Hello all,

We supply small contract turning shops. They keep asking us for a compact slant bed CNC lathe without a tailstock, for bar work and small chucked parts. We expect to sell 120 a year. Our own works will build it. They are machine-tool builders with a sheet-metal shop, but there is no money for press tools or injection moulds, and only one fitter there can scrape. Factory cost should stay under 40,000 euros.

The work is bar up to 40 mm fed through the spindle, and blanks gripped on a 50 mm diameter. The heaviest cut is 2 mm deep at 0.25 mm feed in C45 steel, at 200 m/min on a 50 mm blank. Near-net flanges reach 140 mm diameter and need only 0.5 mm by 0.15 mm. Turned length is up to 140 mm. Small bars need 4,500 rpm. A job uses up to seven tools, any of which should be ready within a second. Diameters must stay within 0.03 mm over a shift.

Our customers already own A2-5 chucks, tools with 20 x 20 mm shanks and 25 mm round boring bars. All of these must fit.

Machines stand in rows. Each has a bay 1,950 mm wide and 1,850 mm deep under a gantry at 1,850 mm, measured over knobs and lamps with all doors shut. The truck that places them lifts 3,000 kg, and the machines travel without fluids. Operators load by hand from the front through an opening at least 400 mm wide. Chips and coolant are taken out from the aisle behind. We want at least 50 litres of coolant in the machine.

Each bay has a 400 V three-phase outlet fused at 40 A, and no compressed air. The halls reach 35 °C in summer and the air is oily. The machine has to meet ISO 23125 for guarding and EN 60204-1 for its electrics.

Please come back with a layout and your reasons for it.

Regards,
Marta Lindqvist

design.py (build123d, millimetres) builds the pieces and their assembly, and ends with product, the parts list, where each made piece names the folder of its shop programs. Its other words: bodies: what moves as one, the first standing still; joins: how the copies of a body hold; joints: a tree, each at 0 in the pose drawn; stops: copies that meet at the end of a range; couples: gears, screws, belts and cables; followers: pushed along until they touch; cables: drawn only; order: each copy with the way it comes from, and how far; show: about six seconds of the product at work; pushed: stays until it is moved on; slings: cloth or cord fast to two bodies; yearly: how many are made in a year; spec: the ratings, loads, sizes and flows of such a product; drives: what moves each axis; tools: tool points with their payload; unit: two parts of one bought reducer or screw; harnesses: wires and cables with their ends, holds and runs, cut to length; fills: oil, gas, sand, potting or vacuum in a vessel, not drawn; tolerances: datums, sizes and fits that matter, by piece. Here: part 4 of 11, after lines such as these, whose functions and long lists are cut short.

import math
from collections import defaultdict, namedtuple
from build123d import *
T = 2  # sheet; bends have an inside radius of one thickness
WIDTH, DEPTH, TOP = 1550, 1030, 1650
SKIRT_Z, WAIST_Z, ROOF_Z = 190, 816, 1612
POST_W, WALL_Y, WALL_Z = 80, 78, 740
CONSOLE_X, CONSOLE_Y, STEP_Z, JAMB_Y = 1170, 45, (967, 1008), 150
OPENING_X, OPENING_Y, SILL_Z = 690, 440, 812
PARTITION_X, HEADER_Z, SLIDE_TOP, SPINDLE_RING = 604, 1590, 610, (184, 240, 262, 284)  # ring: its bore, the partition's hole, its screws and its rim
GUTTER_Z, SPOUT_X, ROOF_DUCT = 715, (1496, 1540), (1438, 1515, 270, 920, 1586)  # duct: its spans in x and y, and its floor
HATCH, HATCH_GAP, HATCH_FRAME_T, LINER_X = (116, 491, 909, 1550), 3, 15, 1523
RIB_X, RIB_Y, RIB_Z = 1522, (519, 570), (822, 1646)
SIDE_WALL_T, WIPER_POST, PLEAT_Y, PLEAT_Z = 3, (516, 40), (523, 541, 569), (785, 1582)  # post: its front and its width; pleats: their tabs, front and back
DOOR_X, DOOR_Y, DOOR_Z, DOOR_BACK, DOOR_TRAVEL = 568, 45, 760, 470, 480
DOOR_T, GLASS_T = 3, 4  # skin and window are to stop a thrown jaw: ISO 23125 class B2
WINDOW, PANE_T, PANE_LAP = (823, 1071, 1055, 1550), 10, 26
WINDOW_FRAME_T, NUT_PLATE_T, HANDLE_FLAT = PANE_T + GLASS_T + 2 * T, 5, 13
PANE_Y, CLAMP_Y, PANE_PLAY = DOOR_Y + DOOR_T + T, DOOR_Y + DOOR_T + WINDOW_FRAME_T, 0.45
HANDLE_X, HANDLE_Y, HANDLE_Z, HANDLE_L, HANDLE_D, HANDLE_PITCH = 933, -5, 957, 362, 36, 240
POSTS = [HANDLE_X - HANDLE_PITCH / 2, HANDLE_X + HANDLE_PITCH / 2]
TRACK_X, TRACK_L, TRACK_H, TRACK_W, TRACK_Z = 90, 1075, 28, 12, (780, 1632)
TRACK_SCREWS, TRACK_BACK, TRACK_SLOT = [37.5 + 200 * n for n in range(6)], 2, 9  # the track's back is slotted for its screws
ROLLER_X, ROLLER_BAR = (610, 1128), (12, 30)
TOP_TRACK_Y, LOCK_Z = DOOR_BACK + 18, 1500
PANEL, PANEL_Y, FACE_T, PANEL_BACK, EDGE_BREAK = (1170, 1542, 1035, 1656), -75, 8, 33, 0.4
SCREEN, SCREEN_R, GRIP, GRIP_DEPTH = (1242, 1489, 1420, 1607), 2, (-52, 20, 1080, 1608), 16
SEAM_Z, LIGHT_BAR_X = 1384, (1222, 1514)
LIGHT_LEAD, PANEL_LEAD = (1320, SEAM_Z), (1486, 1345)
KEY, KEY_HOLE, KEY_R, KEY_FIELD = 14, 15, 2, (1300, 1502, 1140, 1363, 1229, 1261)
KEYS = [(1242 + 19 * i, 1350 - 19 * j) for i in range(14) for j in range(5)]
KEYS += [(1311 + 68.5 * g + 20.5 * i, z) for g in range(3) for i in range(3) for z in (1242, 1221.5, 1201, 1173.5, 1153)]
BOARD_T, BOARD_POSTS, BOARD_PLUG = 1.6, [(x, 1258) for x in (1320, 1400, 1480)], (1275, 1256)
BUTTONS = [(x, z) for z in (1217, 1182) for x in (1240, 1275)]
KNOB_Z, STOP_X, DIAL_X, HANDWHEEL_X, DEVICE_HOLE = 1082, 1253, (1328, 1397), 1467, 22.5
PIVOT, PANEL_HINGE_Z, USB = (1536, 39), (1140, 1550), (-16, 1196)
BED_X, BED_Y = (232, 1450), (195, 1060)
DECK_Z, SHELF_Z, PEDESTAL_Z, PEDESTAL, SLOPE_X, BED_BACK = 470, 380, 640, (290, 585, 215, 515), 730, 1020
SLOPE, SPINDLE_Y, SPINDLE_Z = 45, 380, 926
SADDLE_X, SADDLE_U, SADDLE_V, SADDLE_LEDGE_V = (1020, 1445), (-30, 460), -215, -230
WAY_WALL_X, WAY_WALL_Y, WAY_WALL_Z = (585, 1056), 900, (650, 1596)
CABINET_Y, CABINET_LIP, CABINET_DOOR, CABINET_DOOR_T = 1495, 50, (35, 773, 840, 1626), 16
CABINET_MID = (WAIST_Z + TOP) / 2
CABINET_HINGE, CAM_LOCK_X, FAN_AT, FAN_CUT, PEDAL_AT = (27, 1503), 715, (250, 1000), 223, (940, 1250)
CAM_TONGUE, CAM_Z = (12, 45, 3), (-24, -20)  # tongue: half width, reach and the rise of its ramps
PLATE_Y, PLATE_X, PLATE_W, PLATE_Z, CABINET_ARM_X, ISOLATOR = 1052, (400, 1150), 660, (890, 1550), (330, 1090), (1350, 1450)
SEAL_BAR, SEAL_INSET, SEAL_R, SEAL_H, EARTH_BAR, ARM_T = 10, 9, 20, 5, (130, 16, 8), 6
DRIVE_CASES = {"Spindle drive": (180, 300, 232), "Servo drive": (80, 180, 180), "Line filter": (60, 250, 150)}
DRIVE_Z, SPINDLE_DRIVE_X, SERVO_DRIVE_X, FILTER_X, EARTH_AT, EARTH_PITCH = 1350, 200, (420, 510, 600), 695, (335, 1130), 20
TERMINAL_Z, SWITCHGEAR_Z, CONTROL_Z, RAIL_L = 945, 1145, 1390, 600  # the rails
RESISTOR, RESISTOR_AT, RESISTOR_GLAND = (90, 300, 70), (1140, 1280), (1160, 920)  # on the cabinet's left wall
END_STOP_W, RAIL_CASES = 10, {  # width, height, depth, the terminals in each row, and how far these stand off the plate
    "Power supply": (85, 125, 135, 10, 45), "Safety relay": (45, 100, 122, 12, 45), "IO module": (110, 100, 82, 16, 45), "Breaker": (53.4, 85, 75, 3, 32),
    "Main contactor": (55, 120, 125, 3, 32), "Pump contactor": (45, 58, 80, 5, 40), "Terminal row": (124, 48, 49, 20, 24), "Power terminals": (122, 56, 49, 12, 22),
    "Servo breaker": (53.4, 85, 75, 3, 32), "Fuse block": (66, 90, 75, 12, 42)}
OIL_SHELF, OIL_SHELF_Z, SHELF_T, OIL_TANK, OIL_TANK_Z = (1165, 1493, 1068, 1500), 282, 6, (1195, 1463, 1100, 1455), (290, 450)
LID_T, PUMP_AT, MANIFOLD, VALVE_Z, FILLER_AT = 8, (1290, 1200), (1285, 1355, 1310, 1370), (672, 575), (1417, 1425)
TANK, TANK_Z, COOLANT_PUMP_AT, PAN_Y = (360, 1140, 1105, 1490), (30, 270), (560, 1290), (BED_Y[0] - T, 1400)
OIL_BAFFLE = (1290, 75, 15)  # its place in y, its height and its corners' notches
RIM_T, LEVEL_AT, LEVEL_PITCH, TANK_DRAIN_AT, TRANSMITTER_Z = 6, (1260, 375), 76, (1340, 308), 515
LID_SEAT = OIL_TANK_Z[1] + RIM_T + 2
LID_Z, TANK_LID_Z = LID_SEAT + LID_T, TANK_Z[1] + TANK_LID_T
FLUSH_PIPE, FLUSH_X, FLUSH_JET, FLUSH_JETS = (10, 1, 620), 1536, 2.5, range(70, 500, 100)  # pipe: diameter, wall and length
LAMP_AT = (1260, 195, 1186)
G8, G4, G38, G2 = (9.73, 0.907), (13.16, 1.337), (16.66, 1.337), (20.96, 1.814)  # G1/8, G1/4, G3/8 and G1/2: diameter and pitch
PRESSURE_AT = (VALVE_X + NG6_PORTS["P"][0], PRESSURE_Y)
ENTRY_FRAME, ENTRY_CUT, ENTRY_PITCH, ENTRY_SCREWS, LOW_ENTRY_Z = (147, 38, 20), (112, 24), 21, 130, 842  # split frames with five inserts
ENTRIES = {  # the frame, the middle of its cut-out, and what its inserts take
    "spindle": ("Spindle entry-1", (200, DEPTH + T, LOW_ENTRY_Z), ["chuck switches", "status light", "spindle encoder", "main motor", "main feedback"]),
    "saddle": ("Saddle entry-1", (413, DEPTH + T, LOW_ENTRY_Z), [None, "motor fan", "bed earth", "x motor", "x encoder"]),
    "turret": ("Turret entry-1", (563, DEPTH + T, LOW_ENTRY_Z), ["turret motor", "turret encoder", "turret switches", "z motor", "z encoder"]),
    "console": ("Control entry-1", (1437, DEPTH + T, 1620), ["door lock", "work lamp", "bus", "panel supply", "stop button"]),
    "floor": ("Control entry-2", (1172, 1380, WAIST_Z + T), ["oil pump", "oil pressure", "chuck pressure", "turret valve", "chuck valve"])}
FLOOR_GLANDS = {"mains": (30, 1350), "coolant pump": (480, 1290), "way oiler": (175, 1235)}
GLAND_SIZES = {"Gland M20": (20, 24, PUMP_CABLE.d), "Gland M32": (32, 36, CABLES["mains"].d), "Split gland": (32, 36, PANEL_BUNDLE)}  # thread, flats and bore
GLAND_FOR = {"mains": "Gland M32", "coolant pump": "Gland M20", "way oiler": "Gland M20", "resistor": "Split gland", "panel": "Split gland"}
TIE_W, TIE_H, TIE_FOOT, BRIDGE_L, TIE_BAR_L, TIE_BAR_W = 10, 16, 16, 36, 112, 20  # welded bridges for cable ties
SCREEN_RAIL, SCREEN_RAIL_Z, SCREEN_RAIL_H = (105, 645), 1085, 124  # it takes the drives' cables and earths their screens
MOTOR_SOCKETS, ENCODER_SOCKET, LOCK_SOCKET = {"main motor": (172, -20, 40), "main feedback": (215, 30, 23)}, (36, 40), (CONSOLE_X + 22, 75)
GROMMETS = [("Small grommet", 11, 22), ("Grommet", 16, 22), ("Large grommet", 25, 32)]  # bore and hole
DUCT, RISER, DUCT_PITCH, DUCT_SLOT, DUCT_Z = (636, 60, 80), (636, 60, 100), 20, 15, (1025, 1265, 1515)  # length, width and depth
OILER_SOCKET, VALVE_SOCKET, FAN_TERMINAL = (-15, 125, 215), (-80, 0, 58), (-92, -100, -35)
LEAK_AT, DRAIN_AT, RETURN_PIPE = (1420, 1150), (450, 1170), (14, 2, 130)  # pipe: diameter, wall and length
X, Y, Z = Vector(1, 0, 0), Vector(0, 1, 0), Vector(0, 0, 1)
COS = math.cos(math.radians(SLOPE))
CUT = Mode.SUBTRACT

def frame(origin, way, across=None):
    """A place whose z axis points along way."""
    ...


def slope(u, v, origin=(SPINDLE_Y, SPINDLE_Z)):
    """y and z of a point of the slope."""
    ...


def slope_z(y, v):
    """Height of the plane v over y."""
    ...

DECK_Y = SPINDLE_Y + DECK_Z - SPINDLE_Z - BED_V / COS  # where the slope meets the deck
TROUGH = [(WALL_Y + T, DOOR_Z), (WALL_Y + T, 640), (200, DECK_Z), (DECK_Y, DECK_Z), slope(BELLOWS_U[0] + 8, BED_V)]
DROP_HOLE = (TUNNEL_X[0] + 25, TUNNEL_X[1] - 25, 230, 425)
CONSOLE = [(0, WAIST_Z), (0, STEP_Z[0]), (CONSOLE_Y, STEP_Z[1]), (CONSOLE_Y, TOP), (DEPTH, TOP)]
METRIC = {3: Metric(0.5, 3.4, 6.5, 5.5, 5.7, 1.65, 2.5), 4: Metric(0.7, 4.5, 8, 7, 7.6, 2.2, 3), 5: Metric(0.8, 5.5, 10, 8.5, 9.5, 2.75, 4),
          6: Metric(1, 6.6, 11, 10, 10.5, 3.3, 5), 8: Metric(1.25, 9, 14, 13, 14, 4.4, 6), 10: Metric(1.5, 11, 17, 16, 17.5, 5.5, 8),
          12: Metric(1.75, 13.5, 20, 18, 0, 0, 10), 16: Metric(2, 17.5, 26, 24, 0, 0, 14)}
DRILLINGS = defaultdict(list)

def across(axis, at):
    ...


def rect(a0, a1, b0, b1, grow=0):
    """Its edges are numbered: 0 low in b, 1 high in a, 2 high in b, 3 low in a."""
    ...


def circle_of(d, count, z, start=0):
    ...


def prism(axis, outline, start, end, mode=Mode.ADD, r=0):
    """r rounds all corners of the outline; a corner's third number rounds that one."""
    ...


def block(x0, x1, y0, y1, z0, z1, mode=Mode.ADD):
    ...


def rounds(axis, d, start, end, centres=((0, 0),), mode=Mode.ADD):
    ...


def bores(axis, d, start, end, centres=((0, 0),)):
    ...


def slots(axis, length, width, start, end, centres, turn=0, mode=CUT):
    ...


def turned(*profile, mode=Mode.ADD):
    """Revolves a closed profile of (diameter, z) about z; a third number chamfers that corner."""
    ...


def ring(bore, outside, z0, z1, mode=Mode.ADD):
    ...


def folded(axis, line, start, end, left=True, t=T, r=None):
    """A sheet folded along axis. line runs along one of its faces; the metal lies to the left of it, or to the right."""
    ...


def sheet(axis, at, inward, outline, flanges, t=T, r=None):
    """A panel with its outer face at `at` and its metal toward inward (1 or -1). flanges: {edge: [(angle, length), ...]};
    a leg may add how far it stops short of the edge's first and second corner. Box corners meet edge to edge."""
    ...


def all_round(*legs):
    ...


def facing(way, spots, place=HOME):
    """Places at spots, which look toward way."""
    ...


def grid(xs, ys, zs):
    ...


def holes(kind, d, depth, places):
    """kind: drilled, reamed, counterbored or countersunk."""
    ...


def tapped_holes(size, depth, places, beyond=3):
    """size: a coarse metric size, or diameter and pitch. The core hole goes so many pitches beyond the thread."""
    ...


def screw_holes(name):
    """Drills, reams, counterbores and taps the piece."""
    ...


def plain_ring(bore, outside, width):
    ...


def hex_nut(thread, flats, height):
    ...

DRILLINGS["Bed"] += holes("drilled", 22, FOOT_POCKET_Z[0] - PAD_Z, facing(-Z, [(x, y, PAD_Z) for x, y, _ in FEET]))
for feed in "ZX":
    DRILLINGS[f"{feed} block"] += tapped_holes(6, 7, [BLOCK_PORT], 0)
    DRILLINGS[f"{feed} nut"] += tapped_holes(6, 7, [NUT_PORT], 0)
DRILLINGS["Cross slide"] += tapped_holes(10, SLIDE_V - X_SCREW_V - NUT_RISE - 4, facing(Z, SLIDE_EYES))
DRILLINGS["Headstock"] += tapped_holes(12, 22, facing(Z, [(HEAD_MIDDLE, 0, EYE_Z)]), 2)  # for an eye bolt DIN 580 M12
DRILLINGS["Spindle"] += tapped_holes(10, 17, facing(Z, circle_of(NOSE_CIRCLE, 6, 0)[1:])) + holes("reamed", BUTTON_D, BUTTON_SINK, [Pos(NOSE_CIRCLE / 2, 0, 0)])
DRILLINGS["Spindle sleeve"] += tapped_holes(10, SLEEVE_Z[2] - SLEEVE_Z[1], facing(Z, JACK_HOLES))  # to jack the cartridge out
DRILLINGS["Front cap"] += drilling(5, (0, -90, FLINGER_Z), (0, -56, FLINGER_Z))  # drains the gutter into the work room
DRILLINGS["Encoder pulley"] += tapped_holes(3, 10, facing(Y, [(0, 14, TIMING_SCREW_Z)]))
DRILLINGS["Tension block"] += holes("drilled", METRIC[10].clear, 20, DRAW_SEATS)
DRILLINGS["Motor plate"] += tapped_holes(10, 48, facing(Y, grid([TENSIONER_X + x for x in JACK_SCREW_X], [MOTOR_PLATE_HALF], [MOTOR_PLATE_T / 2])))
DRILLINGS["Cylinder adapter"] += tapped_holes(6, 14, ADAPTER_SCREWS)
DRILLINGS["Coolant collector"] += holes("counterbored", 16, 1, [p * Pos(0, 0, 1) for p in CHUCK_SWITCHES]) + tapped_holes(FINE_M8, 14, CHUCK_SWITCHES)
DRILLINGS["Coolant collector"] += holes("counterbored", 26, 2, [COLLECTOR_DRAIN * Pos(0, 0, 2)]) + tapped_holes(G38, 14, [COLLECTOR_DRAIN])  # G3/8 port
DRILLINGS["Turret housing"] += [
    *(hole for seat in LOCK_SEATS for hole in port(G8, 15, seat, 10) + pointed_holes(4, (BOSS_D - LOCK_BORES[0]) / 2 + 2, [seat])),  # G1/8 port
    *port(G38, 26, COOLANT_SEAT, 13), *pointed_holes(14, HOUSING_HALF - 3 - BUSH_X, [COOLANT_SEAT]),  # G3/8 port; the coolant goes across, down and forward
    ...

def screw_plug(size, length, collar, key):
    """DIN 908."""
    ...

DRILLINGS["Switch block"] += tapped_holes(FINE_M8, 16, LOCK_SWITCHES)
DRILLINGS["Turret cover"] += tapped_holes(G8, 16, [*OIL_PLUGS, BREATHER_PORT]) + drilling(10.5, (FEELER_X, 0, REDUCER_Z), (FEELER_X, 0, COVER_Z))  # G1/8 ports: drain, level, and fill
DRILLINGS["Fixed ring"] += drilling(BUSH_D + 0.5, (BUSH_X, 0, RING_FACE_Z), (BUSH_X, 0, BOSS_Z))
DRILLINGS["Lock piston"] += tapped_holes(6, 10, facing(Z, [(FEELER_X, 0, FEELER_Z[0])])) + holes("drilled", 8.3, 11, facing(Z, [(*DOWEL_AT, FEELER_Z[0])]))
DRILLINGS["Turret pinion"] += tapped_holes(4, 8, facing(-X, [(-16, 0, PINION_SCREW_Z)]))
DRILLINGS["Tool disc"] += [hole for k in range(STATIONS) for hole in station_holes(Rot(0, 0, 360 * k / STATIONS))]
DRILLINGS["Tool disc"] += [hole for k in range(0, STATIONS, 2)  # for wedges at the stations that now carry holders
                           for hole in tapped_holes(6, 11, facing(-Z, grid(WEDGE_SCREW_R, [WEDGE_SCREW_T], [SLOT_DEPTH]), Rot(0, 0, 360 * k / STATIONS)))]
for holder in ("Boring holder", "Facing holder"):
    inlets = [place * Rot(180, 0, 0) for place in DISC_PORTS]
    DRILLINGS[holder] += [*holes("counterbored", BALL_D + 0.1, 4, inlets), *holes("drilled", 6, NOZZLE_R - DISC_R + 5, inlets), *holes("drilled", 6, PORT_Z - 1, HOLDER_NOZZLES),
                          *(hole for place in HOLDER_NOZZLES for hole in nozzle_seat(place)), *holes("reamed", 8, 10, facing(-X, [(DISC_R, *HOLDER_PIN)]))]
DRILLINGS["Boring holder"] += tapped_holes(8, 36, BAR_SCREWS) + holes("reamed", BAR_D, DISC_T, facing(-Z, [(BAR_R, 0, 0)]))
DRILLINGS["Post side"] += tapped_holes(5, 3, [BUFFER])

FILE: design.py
def make_console_wall():
    with BuildPart() as wall:
        folded("X", [*CONSOLE, (DEPTH, TOP - 35)], CONSOLE_X + T, WIDTH - T, left=False)
        gland_hole("panel", "Y", CONSOLE_Y, PANEL_LEAD)
        x, _, z = ENTRIES["console"][1]
        prism("Y", rect(x - ENTRY_FRAME[0] / 2, x + ENTRY_FRAME[0] / 2, z - 20, z + 16), DEPTH - T, DEPTH, CUT, r=4)  # lets the cables into the cabinet
        screw_holes("Console wall")
    return wall.part


def make_door_jamb():
    with BuildPart() as jamb:
        sheet("X", CONSOLE_X, 1, [*CONSOLE, (DEPTH, HEADER_Z), (JAMB_Y, HEADER_Z), (JAMB_Y, WAIST_Z)], {6: [(90, 130, 4, 0)]})
        block(CONSOLE_X, CONSOLE_X + T, 56, 63, LOCK_Z - 10, LOCK_Z + 10, CUT)  # for the interlock's tongue
        screw_holes("Door jamb")
    return jamb.part


def make_hatch_frame():
    with BuildPart() as rim:
        prism("X", rect(*HATCH, 24), WIDTH - T - HATCH_FRAME_T, WIDTH - T, r=5)
        prism("X", rect(*HATCH, HATCH_GAP), WIDTH - T - HATCH_FRAME_T, WIDTH - T, CUT, r=2)
        screw_holes("Hatch frame")
    return rim.part


def make_hatch():
    with BuildPart() as hatch:
        sheet("X", WIDTH, -1, rect(*HATCH), all_round((90, T + HATCH_FRAME_T), (-90, 22)))
        screw_holes("Hatch")
    return hatch.part


def make_hatch_liner():
    with BuildPart() as liner:
        sheet("X", LINER_X, 1, rect(*HATCH, -48), all_round((45, (WIDTH - T - LINER_X) / COS - T)))
        screw_holes("Hatch liner")
    return liner.part


def make_liner_washer():
    return plain_ring(8.4, 16, 1.6)


def make_liner_nut():
    return hex_nut(8, 13, 6.8)


def make_wall_rib():
    x, (y0, y1) = WIDTH - T, RIB_Y
    with BuildPart() as rib:  # the side bellows end on it
        folded("Z", [(x, y0), (RIB_X, y0), (RIB_X, y1), (x - T, y1), (x - T, y1 + 20)], *RIB_Z, left=False)
        screw_holes("Wall rib")
    return rib.part


def make_roof_duct():
    (x0, x1, y0, y1, z), top = ROOF_DUCT, TOP - T
    with BuildPart() as duct:  # carries the cables of panel, door lock and lamp over the work room
        folded("Y", [(x0 - 18, top), (x0, top), (x0, z), (x1, z), (x1, top), (x1 + 18, top)], y0, y1, left=False)
    return duct.part


def make_bellows_header():
    y = WIPER_POST[0] - 2
    with BuildPart() as header:  # laps over the top of the side bellows, up to the roof duct
        folded("X", [(y, PLEAT_Z[1] - 20), (y, TOP - T), (y - 20, TOP - T)], CONSOLE_X + T + 1, ROOF_DUCT[0] - 19)
    return header.part


def make_front_wall():
    with BuildPart() as wall:
        sheet("Y", WALL_Y, 1, rect(POST_W, OPENING_X, WALL_Z, ROOF_Z - T), {1: [(90, 30, SILL_Z - WALL_Z, 0)], 2: [(90, 45)], 3: [(90, 30)]})
        screw_holes("Front wall")
    return wall.part


def make_door_sill():
    with BuildPart() as sill:
        folded("X", [(WALL_Y, WALL_Z), (WALL_Y, SILL_Z), (WALL_Y + 30, SILL_Z), (WALL_Y + 30, SILL_Z - 12)], OPENING_X - 2 * T, WIDTH - T - 1, left=False)
        screw_holes("Door sill")
    return sill.part


def make_roof():
    outline = [(POST_W, WALL_Y + 4), (OPENING_X, WALL_Y + 4), (OPENING_X, OPENING_Y), (CONSOLE_X, OPENING_Y), (CONSOLE_X, DEPTH), (POST_W, DEPTH)]
    with BuildPart() as roof:
        sheet("Z", ROOF_Z, -1, outline, {3: [(90, ROOF_Z - HEADER_Z)], 4: [(90, 30)], 5: [(90, 30, 0, 44)]})
        screw_holes("Roof")
    return roof.part


def make_partition():
    y0, y1, lip, v = WALL_Y + T, WAY_WALL_Y - 3, slope(SADDLE_U[0] - 6, SADDLE_LEDGE_V + T)[0] - 3, SADDLE_LEDGE_V + T + 3
    outline = [(y0, DOOR_Z + 2), (y0, ROOF_Z - 7), (126, ROOF_Z - 7), (126, ROOF_Z - T), (y1, ROOF_Z - T), (y1, slope_z(y1, v)), (lip, slope_z(lip, v)),
               (lip, SLIDE_TOP + 4), (103, SLIDE_TOP + 4), (y0 + 3, TROUGH[1][1] + 2), (y0 + 3, DOOR_Z + 2)]
    with BuildPart() as wall:
        sheet("X", PARTITION_X, -1, outline, {0: [(90, 25, 58, 0)], 3: [(90, 25)]})
        bores("X", SPINDLE_RING[1], PARTITION_X - T, PARTITION_X, [(SPINDLE_Y, SPINDLE_Z)])
        screw_holes("Partition")
    return wall.part


def make_spindle_ring():
    with BuildPart() as cover:  # comes off to reach the cartridge's screws, and to draw it out through the partition
        ring(SPINDLE_RING[0], SPINDLE_RING[3], 0, T)
        screw_holes("Spindle ring")
    return cover.part


def make_chip_trough():
    with BuildPart() as trough:
        folded("X", TROUGH, PARTITION_X - 8, WIDTH - T)
        prism("Z", rect(*DROP_HOLE), DECK_Z, DECK_Z + T, CUT, r=20)
        prism("Y", rect(*SPOUT_X, GUTTER_Z, GUTTER_Z + 6, T), WALL_Y + T, WALL_Y + 2 * T, CUT, r=1)  # for the gutter's spout
        screw_holes("Chip trough")
    return trough.part


def chip_slide(high_x, low_x):
    """A plate that falls to the drop hole. It is welded tight to the trough's floor and both its slopes, and so closes that end."""
    (ya, za), (yb, zb) = TROUGH[1:3]
    lean = (yb - ya) / (za - zb)
    ends = [(x, z, yb - lean * (z - zb) + T * math.hypot(1, lean), DECK_Y + z - DECK_Z - T / COS) for x, z in ((high_x, SLIDE_TOP), (low_x, DECK_Z + T + 0.7))]
    face = Face(Wire.make_polygon([(x, front, z) for x, z, front, _ in ends] + [(x, back, z) for x, z, _, back in ends[::-1]]))
    with BuildPart() as slide:
        extrude(face, T, dir=face.normal_at() * math.copysign(1, face.normal_at().Z))
    return slide.part


def make_left_chip_slide():
    return chip_slide(PARTITION_X - 6, DROP_HOLE[0] - 5)


def make_right_chip_slide():
    return chip_slide(WIDTH - T - 1, DROP_HOLE[1] + 5)  # the apron leaves no room for a steeper one, so it is flushed


DRILLINGS["Flush pipe"] += holes("drilled", FLUSH_JET, 3, facing(X, grid([FLUSH_PIPE[0] / 2], [0], FLUSH_JETS)))


def make_flush_pipe():
    d, wall, length = FLUSH_PIPE
    with BuildPart() as pipe:  # its jets wash the chips down the right slide; the trough's front wall closes its end
        ring(d - 2 * wall, d, 0, length)
        screw_holes("Flush pipe")
    return pipe.part


def make_work_lamp():
    with BuildPart() as lamp:
        rounds("Z", 40, 16, 264)
        bores("Z", 2, 16, 264, circle_of(40.5, 28, 0))
        for z in (0, 264):
            rounds("Z", 46, z, z + 16)
            block(-6, 6, JAMB_Y - LAMP_AT[1], 0, z + 2, z + 14)
            block(-26, 26, JAMB_Y - LAMP_AT[1], JAMB_Y - LAMP_AT[1] + 3, z, z + 16)
        rounds("Z", 12, 280, 292)  # M12 socket
        screw_holes("Work lamp")
    return lamp.part


# =====================================================================================================================
# Door
# =====================================================================================================================
def make_door():
    with BuildPart() as door:
        sheet("Y", DOOR_Y, 1, rect(DOOR_X, CONSOLE_X, DOOR_Z, TOP), {1: [(90, 27, 40, 0)], 2: [(90, DOOR_BACK - DOOR_Y)], 3: [(90, 27, 0, 40)]}, DOOR_T)
        prism("Y", rect(*WINDOW), DOOR_Y, DOOR_Y + DOOR_T, CUT, r=3)
        block(CONSOLE_X - DOOR_T, CONSOLE_X, 57, 62, LOCK_Z - 9, LOCK_Z + 9, CUT)  # for the interlock's tongue
        screw_holes("Door")
    return door.part


def make_door_rib():
    with BuildPart() as rib:  # closes the side of the door's roof
        block(0, 3, DOOR_Y + 28, DOOR_BACK, TOP - DOOR_T - 29, TOP - DOOR_T)
    return rib.part


DRILLINGS["Roller bar"] += tapped_holes(6, ROLLER_BAR[0], facing(Y, grid(ROLLER_X, ROLLER_BAR[:1], [0])))


def make_roller_bar():
    thick, high = ROLLER_BAR
    with BuildPart() as bar:
        block(DOOR_X + 12, CONSOLE_X - 12, 0, thick, -high / 2, high / 2)
        screw_holes("Roller bar")
    return bar.part


def make_door_roller():
    with BuildPart() as roller:
        turned((0, -10), (6, -10), (6, 0), (10, 0), (10, 8.1), (23.8, 8.1), (23.8, 12.9), (0, 12.9))
    return roller.part


def make_door_track():
    h = TRACK_H / 2
    with BuildPart() as track:  # its back lies on y = 0
        block(0, TRACK_L, -TRACK_W, 0, -h, h)
        block(0, TRACK_L, 2 - TRACK_W, -5, 2 - h, h - 2, CUT)
        block(0, TRACK_L, -TRACK_W, -TRACK_BACK, 6 - h, h - 6, CUT)
        slots("Y", TRACK_SLOT, METRIC[4].clear, -TRACK_BACK, 0, [(x, 0) for x in TRACK_SCREWS])
    return track.part


def make_track_angle():
    with BuildPart() as angle:
        folded("X", [(TOP_TRACK_Y, TOP - 4), (TOP_TRACK_Y, ROOF_Z), (TOP_TRACK_Y + 35, ROOF_Z)], TRACK_X, TRACK_X + TRACK_L, t=3)
        screw_holes("Track angle")
    return angle.part


def make_door_buffer():
    with BuildPart() as buffer:
        turned((0, -6), (5, -6), (5, 0), (16, 0), (14, DOOR_X - DOOR_TRAVEL - POST_W), (0, DOOR_X - DOOR_TRAVEL - POST_W))
    return buffer.part


def make_window_pane():
    with BuildPart() as pane:
        prism("Y", rect(*WINDOW, PANE_LAP), PANE_Y, PANE_Y + PANE_T, r=6)
    return pane.part


def make_window_glass():
    with BuildPart() as glass:  # keeps chips off the polycarbonate
        prism("Y", rect(*WINDOW, PANE_LAP), PANE_Y + PANE_T, PANE_Y + PANE_T + GLASS_T, r=6)
    return glass.part


def make_window_frame():
    y = DOOR_Y + DOOR_T
    with BuildPart() as rim:  # its two lugs back the handle's posts
        prism("Y", rect(*WINDOW, PANE_LAP + 21), y, y + WINDOW_FRAME_T, r=6)
        for x in POSTS:
            prism("Y", rect(x - 20, x + 20, HANDLE_Z - 20, WINDOW[2]), y, y + WINDOW_FRAME_T, r=6)
        prism("Y", rect(*WINDOW, PANE_LAP + PANE_PLAY), y, y + WINDOW_FRAME_T, CUT, r=5)
        screw_holes("Window frame")
    return rim.part


def make_window_gasket():
    y0, y1 = DOOR_Y + DOOR_T, PANE_Y + 0.5
    with BuildPart() as gasket:  # one on each side of the panes, squeezed by 0.5: no coolant reaches the polycarbonate
        prism("Y", rect(*WINDOW, PANE_LAP), y0, y1, r=6)
        prism("Y", rect(*WINDOW, 2), y0, y1, CUT, r=5)
    return gasket.part


def make_window_clamp():
    y = CLAMP_Y
    with BuildPart() as clamp:
        prism("Y", rect(*WINDOW, PANE_LAP + 21), y, y + T, r=6)
        prism("Y", rect(*WINDOW), y, y + T, CUT, r=3)
        screw_holes("Window clamp")
    return clamp.part


def make_handle_bar():
    with BuildPart() as bar:
        turned((0, -HANDLE_L / 2), (HANDLE_D, -HANDLE_L / 2, 1.5), (HANDLE_D, HANDLE_L / 2, 1.5), (0, HANDLE_L / 2))
        for z in (-HANDLE_PITCH / 2, HANDLE_PITCH / 2):  # flats for the posts
            block(-HANDLE_D, HANDLE_D, HANDLE_FLAT, HANDLE_D, z - HANDLE_FLAT, z + HANDLE_FLAT, CUT)
        screw_holes("Handle bar")
    return bar.part


def make_handle_post():
    return plain_ring(9, 25, DOOR_Y - HANDLE_Y - HANDLE_FLAT)


def make_door_lock():
    x = CONSOLE_X + T
    with BuildPart() as switch:
        block(x, x + 40, 50, 94, LOCK_Z - 165, LOCK_Z + 25)
        rounds("Z", 12, LOCK_Z + 25, LOCK_Z + 37, [LOCK_SOCKET])  # M12 socket
        block(x, x + 32, 57, 62, LOCK_Z - 9, LOCK_Z + 9, CUT)
        screw_holes("Door lock")
    return switch.part


def make_nut_plate():
    x0, x1 = CONSOLE_X - DOOR_T - NUT_PLATE_T, CONSOLE_X - DOOR_T
    with BuildPart() as plate:  # for the interlock's tongue
        block(x0, x1, 51.5, 71.5, LOCK_Z - 30, LOCK_Z + 30)
        block(x0, x1, 57, 62, LOCK_Z - 9, LOCK_Z + 9, CUT)
        screw_holes("Nut plate")
    return plate.part


def make_lock_tongue():
    x = CONSOLE_X - DOOR_T - NUT_PLATE_T
    with BuildPart() as tongue:
        block(x - 4, x, 53, 67, LOCK_Z - 26, LOCK_Z + 26)
        block(x, CONSOLE_X + 30, 58, 61, LOCK_Z - 8, LOCK_Z + 8)
        screw_holes("Lock tongue")
    return tongue.part


# =====================================================================================================================
# Control panel
# =====================================================================================================================
DEVICES = [*BUTTONS, *((x, KNOB_Z) for x in (STOP_X, *DIAL_X, HANDWHEEL_X))]
BOX_Y = PANEL_Y + FACE_T


def key_field(grow=0):
    x0, x1, z0, z1, left, step = KEY_FIELD
    return [(x0 - grow, z0 - grow), (x1 + grow, z0 - grow), (x1 + grow, z1 + grow), (left - grow, z1 + grow), (left - grow, step - grow), (x0 - grow, step - grow)]


def keys(size, start, end, mode):
    with BuildSketch(across("Y", start)) as section:
        RectangleRounded(size, size, KEY_R)
    key = Solid.extrude(section.sketch.face(), Y * (end - start))
    add([key.moved(Pos(x, 0, z)) for x, z in KEYS], mode=mode, clean=False)


def make_panel_box():
    depth = PANEL_BACK - T - BOX_Y
    with BuildPart() as box:
        sheet("Y", BOX_Y, 1, rect(*PANEL), {k: [(90, depth), (90, 20, *((0, 0) if k % 2 else (120, 120)))] for k in range(4)})
        prism("X", rect(*GRIP), PANEL[1] - T, PANEL[1], CUT, r=2)
        prism("Y", rect(*SCREEN, 1), BOX_Y, BOX_Y + T, CUT)
        prism("Y", key_field(0.3), BOX_Y, BOX_Y + T, CUT)
        bores("Y", DEVICE_HOLE, BOX_Y, BOX_Y + T, DEVICES)
        bores("Y", 8, BOX_Y, BOX_Y + T, [LIGHT_LEAD])
        screw_holes("Panel box")
    return box.part


def make_panel_grip():
    with BuildPart() as grip:
        sheet("X", PANEL[1] - GRIP_DEPTH - T, 1, rect(*GRIP, T), all_round((90, GRIP_DEPTH)))
        bores("X", DEVICE_HOLE, PANEL[1] - GRIP_DEPTH - T, PANEL[1] - GRIP_DEPTH, [USB])
    return grip.part


def make_panel_back():
    with BuildPart() as back:
        prism("Y", rect(*PANEL, -1), PANEL_BACK - T, PANEL_BACK, r=4)
        bores("Y", GROMMETS[-1][2], PANEL_BACK - T, PANEL_BACK, [PANEL_LEAD])
        screw_holes("Panel back")
    return back.part


DRILLINGS["Panel face"] += holes("drilled", 4, FACE_T, facing(Y, [(LIGHT_LEAD[0], BOX_Y, SEAM_Z)]))


def make_panel_face():
    with BuildPart() as face:
        prism("Y", rect(*PANEL), PANEL_Y, BOX_Y, r=3)
        prism("Y", rect(*SCREEN), PANEL_Y, BOX_Y, CUT, r=SCREEN_R)
        front, back = face.faces().filter_by(Axis.Y).sort_by(Axis.Y)
        chamfer([*front.edges(), *back.outer_wire().edges()], EDGE_BREAK)
        block(PANEL[0], PANEL[1], PANEL_Y, PANEL_Y + 1, SEAM_Z - 1, SEAM_Z + 1, CUT)
        slots("Y", LIGHT_BAR_X[1] - LIGHT_BAR_X[0], 6, PANEL_Y, PANEL_Y + 4, [(sum(LIGHT_BAR_X) / 2, SEAM_Z)])
        bores("Y", DEVICE_HOLE, PANEL_Y, BOX_Y, DEVICES)
        screw_holes("Panel face")  # tapped from behind
        keys(KEY_HOLE, PANEL_Y, BOX_Y, CUT)
    return face.part


def make_light_bar():
    with BuildPart() as bar:
        slots("Y", LIGHT_BAR_X[1] - LIGHT_BAR_X[0] - 0.4, 5.6, PANEL_Y, PANEL_Y + 4, [(sum(LIGHT_BAR_X) / 2, SEAM_Z)], mode=Mode.ADD)
    return bar.part


def make_control_unit():
    with BuildPart() as unit:
        prism("Y", rect(*SCREEN, -0.3), PANEL_Y + 2, BOX_Y + 60, r=2)
        prism("Y", rect(*SCREEN, 18), BOX_Y + T, BOX_Y + 2 * T, r=4)
        screw_holes("Control unit")
    return unit.part


def make_key_mat():
    with BuildPart() as mat:
        prism("Y", key_field(), BOX_Y, BOX_Y + T)
        bores("Y", 6.5, BOX_Y, BOX_Y + T, BOARD_POSTS)
        keys(KEY, PANEL_Y - 3, BOX_Y, Mode.ADD)
    return mat.part


def board_outline():
    x0, x1, z0, z1, left, step = KEY_FIELD
    return [(x - left, z - z0) for x, z in ((x0 - 3, z0 - 16), (x1 + 4, z0 - 16), (x1 + 4, z1 + 16), (left - 4, z1 + 16), (left - 4, step - 16), (x0 - 3, step - 16))]


def make_key_board():
    with BuildPart() as board:
        prism("Z", board_outline(), 0, BOARD_T, r=2)
        screw_holes("Key board")
    return board.part


def make_board_spacer():
    return plain_ring(3.2, 6, T)


def device_body(bezel, height, bore=0):
    """A 22 device: its bezel stands on z = 0, its threaded neck goes through the panel."""
    with BuildPart() as body:
        turned((0, -40), (20, -40), (20, -20), (22, -20), (22, 0), (bezel, 0), (bezel, height - 1), (bezel - 2, height), (0, height))
        if bore:
            bores("Z", bore, -20, height)
    return body.part


def make_push_button():
    with BuildPart() as button:
        add(device_body(26, 3))
        ring(17, 19, 2, 3, CUT)
    return button.part


def make_usb_socket():
    with BuildPart() as socket:
        add(device_body(26, 3))
        block(-2.5, 2.5, -6.5, 6.5, -8, 3, CUT)
    return socket.part


def make_device_nut():
    return hex_nut(22, 26, 4)


def make_stop_collar():
    return device_body(60, 3, 16.2)


def make_stop_head():
    with BuildPart() as head:
        turned((0, -16), (16, -16), (16, 7), (28, 7), (28, 20), (40, 20), (40, 34), (34, 38), (0, 39))
    return head.part


def make_override_dial():
    with BuildPart() as dial:
        add(device_body(64, 3, 6.1))
        with Locations((0, 0, 3)):
            with PolarLocations(26, 13, -45, 270, endpoint=True):
                Box(6, 0.8, 0.6, mode=CUT)
    return dial.part


def make_override_knob():
    with BuildPart() as knob:
        turned((0, -20), (6, -20), (6, 3.2), (26, 3.2), (23, 24), (21, 25), (0, 25))
        block(-0.5, 0.5, 3, 12, 24.5, 25, CUT)
    return knob.part


def make_handwheel_base():
    return device_body(66, 8, 6.1)


def make_handwheel():
    with BuildPart() as wheel:
        turned((0, -20), (6, -20), (6, 8.2), (60, 8.2), (58, 13), (46, 15), (46, 30), (43, 32), (0, 32))
        rounds("Z", 9, 32, 52, [(-15, 0)])
    return wheel.part


def make_hinge_wall_leaf():
    with BuildPart() as leaf:
        block(-45, 0, 0, 6, -40, 40)
        rounds("Z", 12, -40, 40)
        ring(6, 12.4, -20.1, 20.1, CUT)
        screw_holes("Hinge wall leaf")
    return leaf.part


def make_hinge_panel_leaf():
    with BuildPart() as leaf:
        block(-45, 0, -6, 0, -40, 40)
        bores("Z", 12.4, -40, 40)
        block(-10, 0, -6, 0, -20, 20)
        rounds("Z", 12, -20, 20)
        bores("Z", 6.1, -20, 20)
        screw_holes("Hinge panel leaf")
    return leaf.part


# =====================================================================================================================
# Cabinet
# =====================================================================================================================
def gland_hole(name, axis, start, at):
    bores(axis, GLAND_SIZES[GLAND_FOR[name]][0] + 0.3, start, start + T, [at])


def entry_place(name):
    """Its z points into the cabinet, its x along the row of inserts."""
    return frame(ENTRIES[name][1], *((Z, Y) if name == "floor" else (Y, X)))


def entry_cuts(names):
    with BuildSketch(*(Plane(entry_place(name)) for name in names)) as openings:
        RectangleRounded(*ENTRY_CUT, 3)
    extrude(openings.sketch, -T, mode=CUT)


def make_cabinet_shell():
    with BuildPart() as shell:
        folded("Z", [(CABINET_LIP, CABINET_Y), (0, CABINET_Y), (0, DEPTH), (WIDTH, DEPTH), (WIDTH, CABINET_Y), (WIDTH - CABINET_LIP, CABINET_Y)], WAIST_Z, TOP)
        bores("X", DEVICE_HOLE, 0, T, [ISOLATOR])
        gland_hole("resistor", "X", 0, RESISTOR_GLAND)
        entry_cuts(name for name in ENTRIES if name != "floor")
        screw_holes("Cabinet shell")
    return shell.part


def cabinet_end(z, inward):
    sheet("Z", z, inward, rect(T, WIDTH - T, DEPTH + T, CABINET_Y), {2: [(90, 40, CABINET_LIP - T, CABINET_LIP - T)]})
    bores("Z", 6, z, z + inward * T, [(T, DEPTH + T), (WIDTH - T, DEPTH + T)])


def make_cabinet_top():
    with BuildPart() as top:
        cabinet_end(TOP, -1)
    return top.part


def make_cabinet_floor():
    with BuildPart() as floor:
        cabinet_end(WAIST_Z, 1)
        for name, at in FLOOR_GLANDS.items():
            gland_hole(name, "Z", WAIST_Z, at)
        entry_cuts(["floor"])
        bores("Z", DEVICE_HOLE, WAIST_Z, WAIST_Z + T, [PEDAL_AT])
        screw_holes("Cabinet floor")
    return floor.part


def make_pedal_socket():
    with BuildPart() as socket:  # for the chuck's foot switch
        add(device_body(26, 8))
        ring(14, 18, -4, 8, CUT)
        bores("Z", 2, 0, 8, circle_of(8, 4, 0, 45))
    return socket.part


def make_cabinet_post():
    with BuildPart() as post:
        block(WIDTH / 2 - 30, WIDTH / 2 + 30, CABINET_Y - 4, CABINET_Y, WAIST_Z + 40, TOP - 40)
    return post.part


def make_cabinet_arm():
    y0, z0 = BED_Y[1], TANK_Z[1] + 15
    with BuildPart() as arm:
        sheet("X", 0, 1, [(y0, z0), (y0 + 70, z0), (CABINET_Y - 45, WAIST_Z - 60), (CABINET_Y - 45, WAIST_Z), (y0, WAIST_Z)], {3: [(90, 60)], 4: [(90, 60)]}, t=ARM_T, r=8)
        screw_holes("Cabinet arm")
    return arm.part


def make_cabinet_door():
    y, (fx, fz) = CABINET_Y + CABINET_DOOR_T, FAN_AT
    with BuildPart() as door:
        sheet("Y", y, -1, rect(*CABINET_DOOR), all_round((90, CABINET_DOOR_T)))
        prism("Y", rect(fx, fx, fz, fz, FAN_CUT / 2), y - T, y, CUT)
        bores("Y", DEVICE_HOLE, y - T, y, [(CAM_LOCK_X, CABINET_MID)])
        screw_holes("Cabinet door")
    return door.part


def seal_band(width, y0, y1):
    for half, mode in ((width / 2, Mode.ADD), (-width / 2, CUT)):
        prism("Y", rect(*CABINET_DOOR, half - SEAL_INSET), y0, y1, mode, SEAL_R + half)


SEAL_SEAT = CABINET_Y + CABINET_DOOR_T - T - SEAL_BAR


def make_seal_frame():
    with BuildPart() as rim:  # stiffens the door and carries its seal
        seal_band(SEAL_BAR, SEAL_SEAT, SEAL_SEAT + SEAL_BAR)
    return rim.part


def make_door_seal():
    with BuildPart() as seal:  # the cabinet's rim squeezes it by 1
        seal_band(SEAL_BAR - 2, SEAL_SEAT - SEAL_H, SEAL_SEAT)
    return seal.part


def make_hinge_pin_half():
    with BuildPart() as half:
        rounds("Z", 12, -40, 0)
        block(-5, 5, -8, 0, -40, 0)
        rounds("Z", 7, 0, 25)
    return half.part


def make_hinge_socket_half():
    with BuildPart() as half:
        rounds("Z", 12, 0, 40)
        block(0, 8, -2.5, 2.5, 0, 40)
        bores("Z", 7.1, 0, 27)
    return half.part


def make_cam_lock():
    with BuildPart() as barrel:
        turned((12.1, -18), (22, -18), (22, 0), (28, 0), (26, 4), (12.1, 4))
    return barrel.part


def make_lock_cam():
    (half, reach, ramp), (back, face) = CAM_TONGUE, CAM_Z
    with BuildPart() as cam:
        rounds("Z", 12, -23, 2)
        block(-4, 4, -4, 4, 2, 6)
        prism("X", [(-half, back), (half, back), (half, face - ramp), (2, face), (-2, face), (-half, face - ramp)], -8, reach)  # its ramps draw the door onto the seal
        prism("Y", [(reach - 8, face), (reach, face - ramp), (reach, face)], -half, half, CUT)
    return cam.part


def filter_grille(name, depth):
    with BuildPart() as grille:
        prism("Z", rect(0, 0, 0, 0, FAN_CUT / 2 + 16), 0, 6, r=6)
        prism("Z", rect(0, 0, 0, 0, FAN_CUT / 2 - 0.3), -25, 0)
        if depth:
            rounds("Z", 200, -depth, -25)
            block(FAN_TERMINAL[0] - 10, FAN_TERMINAL[0] + 10, FAN_TERMINAL[1], FAN_TERMINAL[1] + 18, FAN_TERMINAL[2] - 8, -25)
        slots("Z", 200, 7, 1, 6, [(0, 14 * k) for k in range(-7, 8)])
        screw_holes(name)
    return grille.part


def make_filter_fan():
    return filter_grille("Filter fan", 95)

def make_outlet_filter():
    return filter_grille("Outlet filter", 0)


def mounting_plate(name, x):
    y, (z0, z1) = DEPTH + 2 * T, PLATE_Z
    with BuildPart() as plate:
        folded("X", [(y, z0 - 25), (y, z0), (PLATE_Y, z0), (PLATE_Y, z1), (y, z1), (y, z1 + 25)], x - PLATE_W / 2, x + PLATE_W / 2)
        screw_holes(name)
    return plate.part


def make_drive_plate():
    return mounting_plate("Drive plate", PLATE_X[0])


def make_control_plate():
    return mounting_plate("Control plate", PLATE_X[1])


DRIVE_BLOCK_H, BUS_SOCKETS, IO_SOCKET, BUS_Z = 6, [(0, 100), (0, 135)], (0, 32, 68), DUCT_Z[-1] + 18  # RJ45 in and out on top of each drive, one on each IO module
DRIVE_BLOCKS = {  # on the underside: x, z, and their sizes along these
    "Spindle drive": {"supply": (-35, 56, 54, 18), "control": (25, 66, 22, 9), "motor": (-21, 131, 18, 54), "feedback": (-62, 128, 12, 40), "encoder": (20, 128, 12, 32),
                      "resistor": (65, 129, 14, 42)},
    "Servo drive": {"supply": (20, 54, 32, 14), "control": (-20, 66, 18, 9), "motor": (18, 129, 14, 48), "feedback": (-18, 128, 12, 40)},
    "Line filter": {"supply": (0, 30, 54, 18), "load": (0, 62, 54, 18)}}


def drive_case(name, fins=(8, 42), display=True):
    """Its back lies on z = 0, with y upward. fins: from where to where the heat sink's channels lie."""
    width, height, depth = DRIVE_CASES[name]
    w, h, front = width / 2, height / 2, depth - 10
    with BuildPart() as case:
        block(-w, w, -h - 15, h + 15, 0, 3)
        block(-w, w, -h, h, 3, front)
        for x, z, wide, deep in DRIVE_BLOCKS[name].values():
            block(x - wide / 2, x + wide / 2, -h - DRIVE_BLOCK_H, -h, z - deep / 2, z + deep / 2)
        if display:
            block(34 - w, w - 8, h - 40, h - 15, front, front + 3)
            rounds("Z", 7, front, front + 2, [(w - 12 - 10 * k, h - 52) for k in range(4)])
            for x, z in BUS_SOCKETS:
                block(x - 8, x + 8, h, h + 2, z - 8, z + 8)
        for k in range(1, width // 10) if fins else ():
            block(10 * k - w - 2.5, 10 * k - w + 2.5, -h, h, *fins, CUT)
        screw_holes(name)
    return case.part


def make_spindle_drive():
    return drive_case("Spindle drive")


def make_servo_drive():
    return drive_case("Servo drive")


def make_braking_resistor():
    w, h, depth = RESISTOR[0] / 2, RESISTOR[1] / 2, RESISTOR[2]
    with BuildPart() as resistor:  # stands off the wall in a slotted guard, outside the cabinet's air
        block(-w, w, -h - 15, h + 15, 0, 3)
        block(-w, w, -h, h, 3, depth)
        block(1 - w, w - 1, 40 - h, h - 1, 3, depth - 1, CUT)
        block(-30, 30, 40 - h, h - 15, 22, 50)
        slots("Z", 70, 5, depth - 1, depth, [(0, y) for y in range(-90, 140, 15)])
        slots("Y", 70, 5, h - 1, h, [(0, z) for z in (15, 30, 45, 60)])
        screw_holes("Braking resistor")
    return resistor.part


def make_line_filter():
    return drive_case("Line filter", (), False)


def make_din_rail():
    with BuildPart() as rail:  # DIN rail 35 x 7.5
        half = [(13.5, 0), (13.5, 6.5), (17.5, 6.5), (17.5, 7.5), (12.5, 7.5), (12.5, 1)]
        prism("X", half + [(-y, z) for y, z in half[::-1]], -RAIL_L / 2, RAIL_L / 2)
        screw_holes("DIN rail")
    return rail.part


def rail_device(width, height, depth, ways=0, entry=0):
    """Its lips take the flanges of the rail, which stands on z = 0. Each shoulder has so many terminal screws, whose wires come in at the height entry."""
    w, shoulder = width / 2, 0.7 * depth
    block(-w, w, -height / 2, height / 2, 2, shoulder)
    block(-w, w, -0.3 * height, 0.3 * height, 2, depth)
    block(-w, w, -16, 16, 2, 7.5, CUT)
    block(-w, w, -17.5, 17.5, 6.5, 7.5, CUT)
    if ways:
        row, d = [width * (k + 0.5) / ways - w for k in range(ways)], min(8, round(0.6 * width / ways, 1))
        bores("Z", d, shoulder - 4, shoulder, grid(row, (-0.4 * height, 0.4 * height), [0]))
        for y in (-height / 2, height / 2 - 2):
            bores("Y", d, y, y + 2, grid(row, [entry], [0]))


def front_grooves(name, count, size, y=0):
    """Seams, vents or lamp windows, evenly spaced across a device's front."""
    width, _, depth, *_ = RAIL_CASES[name]
    with Locations((0, y, depth)):
        with GridLocations(width / (count + 1), 1, count, 1):
            Box(*size, 3, mode=CUT)


def make_breaker():
    with BuildPart() as case:
        rail_device(*RAIL_CASES["Breaker"])
        front_grooves("Breaker", 2, (0.6, 60))
        block(-24, 24, 2, 10, 70, 84)  # toggle
        comb_pins(3, CUT)
    return case.part


def comb_pins(count, mode):
    width, height, _, poles, _ = RAIL_CASES["Breaker"]
    with Locations((0, height / 2 - 5, 12)):
        with GridLocations(width / poles, 1, count, 1):
            Box(4, 10, 1.5, mode=mode)


def make_comb_busbar():
    width, height = RAIL_CASES["Breaker"][:2]
    with BuildPart() as comb:  # links the inputs of four breakers, whose spring jaws grip its pins
        block(-2 * width, 2 * width, height / 2, height / 2 + 14, 5, 19)
        comb_pins(12, Mode.ADD)
    return comb.part


def make_fuse_block():
    with BuildPart() as case:
        rail_device(*RAIL_CASES["Fuse block"])
        front_grooves("Fuse block", 10, (4, 24))
    return case.part


def make_servo_breaker():
    return make_breaker()


def make_main_contactor():
    with BuildPart() as case:
        rail_device(*RAIL_CASES["Main contactor"])
        front_grooves("Main contactor", 1, (26, 14))
    return case.part


def make_pump_contactor():
    with BuildPart() as case:
        rail_device(*RAIL_CASES["Pump contactor"])
        front_grooves("Pump contactor", 1, (20, 10))
    return case.part


def make_power_supply():
    with BuildPart() as case:
        rail_device(*RAIL_CASES["Power supply"])
        front_grooves("Power supply", 9, (3, 55))
    return case.part


def make_safety_relay():
    with BuildPart() as case:
        rail_device(*RAIL_CASES["Safety relay"])
        front_grooves("Safety relay", 3, (3, 3), 18)
    return case.part


def make_io_module():
    with BuildPart() as case:
        rail_device(*RAIL_CASES["IO module"])
        front_grooves("IO module", 14, (3, 3), 22)
        front_grooves("IO module", 10, (3, 3), -22)
        block(-8, 8, IO_SOCKET[1] - 2, IO_SOCKET[1], IO_SOCKET[2] - 8, IO_SOCKET[2] + 8)
    return case.part


def make_terminal_row():
    with BuildPart() as case:
        rail_device(*RAIL_CASES["Terminal row"])
        front_grooves("Terminal row", 19, (0.6, 40))
    return case.part


def make_power_terminals():
    with BuildPart() as case:
        rail_device(*RAIL_CASES["Power terminals"])
        front_grooves("Power terminals", 11, (0.6, 40))
    return case.part


def make_end_stop():
    with BuildPart() as clamp:
        rail_device(END_STOP_W, 40, 35)
    return clamp.part


def duct_channel(length, width, depth):
    """It lies along x. A groove under each rim takes the lid's barb."""
    half = [(width / 2, 0), (width / 2, depth - 6), (width / 2 - 0.7, depth - 6), (width / 2 - 0.7, depth - 3), (width / 2, depth - 3), (width / 2, depth),
            (width / 2 - 2, depth), (width / 2 - 2, 2)]
    prism("X", half + [(-y, z) for y, z in half[::-1]], -length / 2, length / 2)


DUCTS = [(WIDTH / 2 + side * (RISER[1] / 2 + 2 + DUCT[0] / 2), z) for side, z in ((-1, DUCT_Z[0]), *((1, z) for z in DUCT_Z))]
RISER_Z = (DUCT_Z[0] + DUCT_Z[-1]) / 2


def make_wire_duct():
    length, width, depth = DUCT
    with BuildPart() as duct:
        duct_channel(*DUCT)
        with Locations((0, 0, 5 + depth / 2)):
            with GridLocations(DUCT_PITCH, 1, length // DUCT_PITCH - 1, 1):
                Box(DUCT_SLOT, width, depth, mode=CUT)
        screw_holes("Wire duct")
    return duct.part


def make_duct_lid():
    length, width, depth = DUCT
    half = [(width / 2 + 1.2, depth + 1.5), (width / 2 + 1.2, depth - 6), (width / 2, depth - 6), (width / 2 - 0.6, depth - 3), (width / 2, depth - 3), (width / 2, depth)]
    with BuildPart() as lid:
        prism("X", half + [(-y, z) for y, z in half[::-1]], 2 - length / 2, length / 2 - 2)
    return lid.part


def make_riser_duct():
    with BuildPart() as duct:
        duct_channel(*RISER)
        for x, z in DUCTS:  # its x points upward; its walls are cut away where the level ducts meet it
            side = math.copysign(RISER[1] / 2, x - WIDTH / 2)
            block(z - RISER_Z - DUCT[1] / 2, z - RISER_Z + DUCT[1] / 2, side - 3, side + 3, RISER[2] - DUCT[2], RISER[2], CUT)
        block(BUS_Z - RISER_Z - DUCT_SLOT / 2, BUS_Z - RISER_Z + DUCT_SLOT / 2, -RISER[1] / 2, 0, RISER[2] / 2, RISER[2], CUT)
        screw_holes("Riser duct")
    return duct.part


def hat(span, height, foot, width, t=T):
    """A strip along y that stands on two feet, its top so high over z = 0."""
    y, z = span / 2, height - t
    folded("X", [(-y - foot, 0), (-y, 0), (-y, z), (y, z), (y, 0), (y + foot, 0)], -width / 2, width / 2, t=t)


def make_screen_rail():
    drives = [("Spindle drive", SPINDLE_DRIVE_X), *(("Servo drive", x) for x in SERVO_DRIVE_X)]
    lanes = [x - at for piece, x in drives for name, (at, *_) in DRIVE_BLOCKS[piece].items() if name not in ("supply", "control")]
    with BuildPart() as rail:
        hat(SCREEN_RAIL[1] - SCREEN_RAIL[0], SCREEN_RAIL_H, 28, TIE_BAR_W, 3)
        tie_slots([x - sum(SCREEN_RAIL) / 2 for x in (*lanes, EARTH_AT[0] + 2 * EARTH_PITCH)], SCREEN_RAIL_H)
        screw_holes("Screen rail")
    return rail.part


def make_isolator():
    with BuildPart() as switch:
        block(-32, 32, -36, 36, -T - 70, -T)
        bores("Z", 8.1, -30, 0)
        screw_holes("Isolator")
    return switch.part


def make_isolator_handle():
    with BuildPart() as handle:
        rounds("Z", 8, -30, 3)
        rounds("Z", 50, 3, 10)
        block(-7, 7, -32, 32, 10, 32)
    return handle.part


# =====================================================================================================================
# Oil unit, coolant and chips
# =====================================================================================================================
def make_shelf_back():
    x0, x1, y0, _ = OIL_SHELF
    with BuildPart() as plate:
        prism("Y", [(x0, 160), (x0 + 60, 160), (x0 + 60, 255), (x1 - 68, 255), (x1 - 68, 160), (x1, 160), (x1, 360), (x0, 360)], BED_Y[1], y0)
        screw_holes("Shelf back")
    return plate.part


def make_oil_shelf():
    x0, x1, y0, y1 = OIL_SHELF
    with BuildPart() as shelf:
        folded("X", [(y0, OIL_SHELF_Z), (y1, OIL_SHELF_Z), (y1, OIL_SHELF_Z - 46)], x0, x1, left=False, t=SHELF_T)
        screw_holes("Oil shelf")
    return shelf.part


def make_shelf_gusset():
    y0, y1, z = OIL_SHELF[2], OIL_SHELF[3] - SHELF_T, OIL_SHELF_Z - SHELF_T
    with BuildPart() as gusset:
        prism("X", [(y0, z), (y1 - 8, z), (y1, z - 8), (y1, OIL_SHELF_Z - 46), (y0, 160)], 0, 5)
    return gusset.part


def make_oil_tank_floor():
    with BuildPart() as floor:
        prism("Z", rect(*OIL_TANK, 24), OIL_SHELF_Z, OIL_TANK_Z[0], r=6)
        screw_holes("Oil tank floor")
    return floor.part


def oil_tank_half(name, x0, x1, y0, y1):
    with BuildPart() as wall:
        folded("Z", [(x0 + math.copysign(T, x1 - x0), y0), (x1, y0), (x1, y1)], *OIL_TANK_Z)
        screw_holes(name)
    return wall.part


def make_oil_tank_wall():
    return oil_tank_half("Oil tank wall", *OIL_TANK)


OIL_LEVEL, TANK_DRAIN = (frame((x, OIL_TANK[3], z), Y, X) for x, z in (LEVEL_AT, TANK_DRAIN_AT))
LEVEL_BOLTS = [Pos(0, side * LEVEL_PITCH / 2) for side in (-1, 1)]
LEVEL_GAUGES = {"Oil tank back": OIL_LEVEL, "Coolant tank": frame((COOLANT_PUMP_AT[0], TANK[3], TANK_Z[1] - 90), Y, X)}
DRILLINGS["Oil tank back"] += holes("drilled", 15, T, [TANK_DRAIN])
for wall, at in LEVEL_GAUGES.items():
    DRILLINGS[wall] += holes("drilled", 10.5, T, [at * bolt for bolt in LEVEL_BOLTS])


def make_oil_tank_back():
    x0, x1, y0, y1 = OIL_TANK
    return oil_tank_half("Oil tank back", x1, x0, y1, y0)


def make_level_gauge():
    with BuildPart() as gauge:
        slots("Z", 108, 35, 0, 22, [(0, 0)], 90, Mode.ADD)
        slots("Z", 50, 14, 19, 22, [(0, 0)], 90)
        for bolt in LEVEL_BOLTS:
            rounds("Z", 10, -21, 0, [tuple(bolt.position)])
            bores("Z", 4, -21, 10, [tuple(bolt.position)])
    return gauge.part


def make_level_gauge_nut():
    return hex_nut(10, 16, 5)


def make_drain_socket():
    return plain_ring(G38[0], 22, 14)


def make_drain_plug():
    return screw_plug(G38, 12, 22, 8)


def tank_rim(name, z0, z1):
    with BuildPart() as rim:
        prism("Z", rect(*OIL_TANK, 13), z0, z1, r=6)
        prism("Z", rect(*OIL_TANK, -12), z0, z1, CUT, r=6)
        screw_holes(name)
    return rim.part


def make_oil_tank_baffle():
    (x0, x1, _, _), (y, height, notch), floor = OIL_TANK, OIL_BAFFLE, OIL_TANK_Z[0]
    left, right = x0 + T, x1 - T
    with BuildPart() as baffle:  # a weir between the return and the strainer; both sides drain through its corners
        prism("Y", [(left + notch, floor), (right - notch, floor), (right, floor + notch), (right, floor + height), (left, floor + height), (left, floor + notch)], y, y + T)
        slots("Y", height, 3 * notch, y, y + T, [(PRESSURE_AT[0] - 7, floor + height)], 90)  # for the pump's hose
    return baffle.part


def make_oil_tank_rim():
    return tank_rim("Oil tank rim", OIL_TANK_Z[1], OIL_TANK_Z[1] + RIM_T)


def make_oil_tank_gasket():
    return tank_rim("Oil tank gasket", OIL_TANK_Z[1] + RIM_T, LID_SEAT + 0.5)  # the lid squeezes it by 0.5


LEAK_PORT = Pos(*LEAK_AT, LID_Z)
FILLER = Pos(*FILLER_AT, LID_Z)
DRILLINGS["Oil tank lid"] += tapped_holes(G2, LID_T, [LEAK_PORT]) + tapped_holes((30, 1.5), LID_T, [FILLER])  # G1/2 port
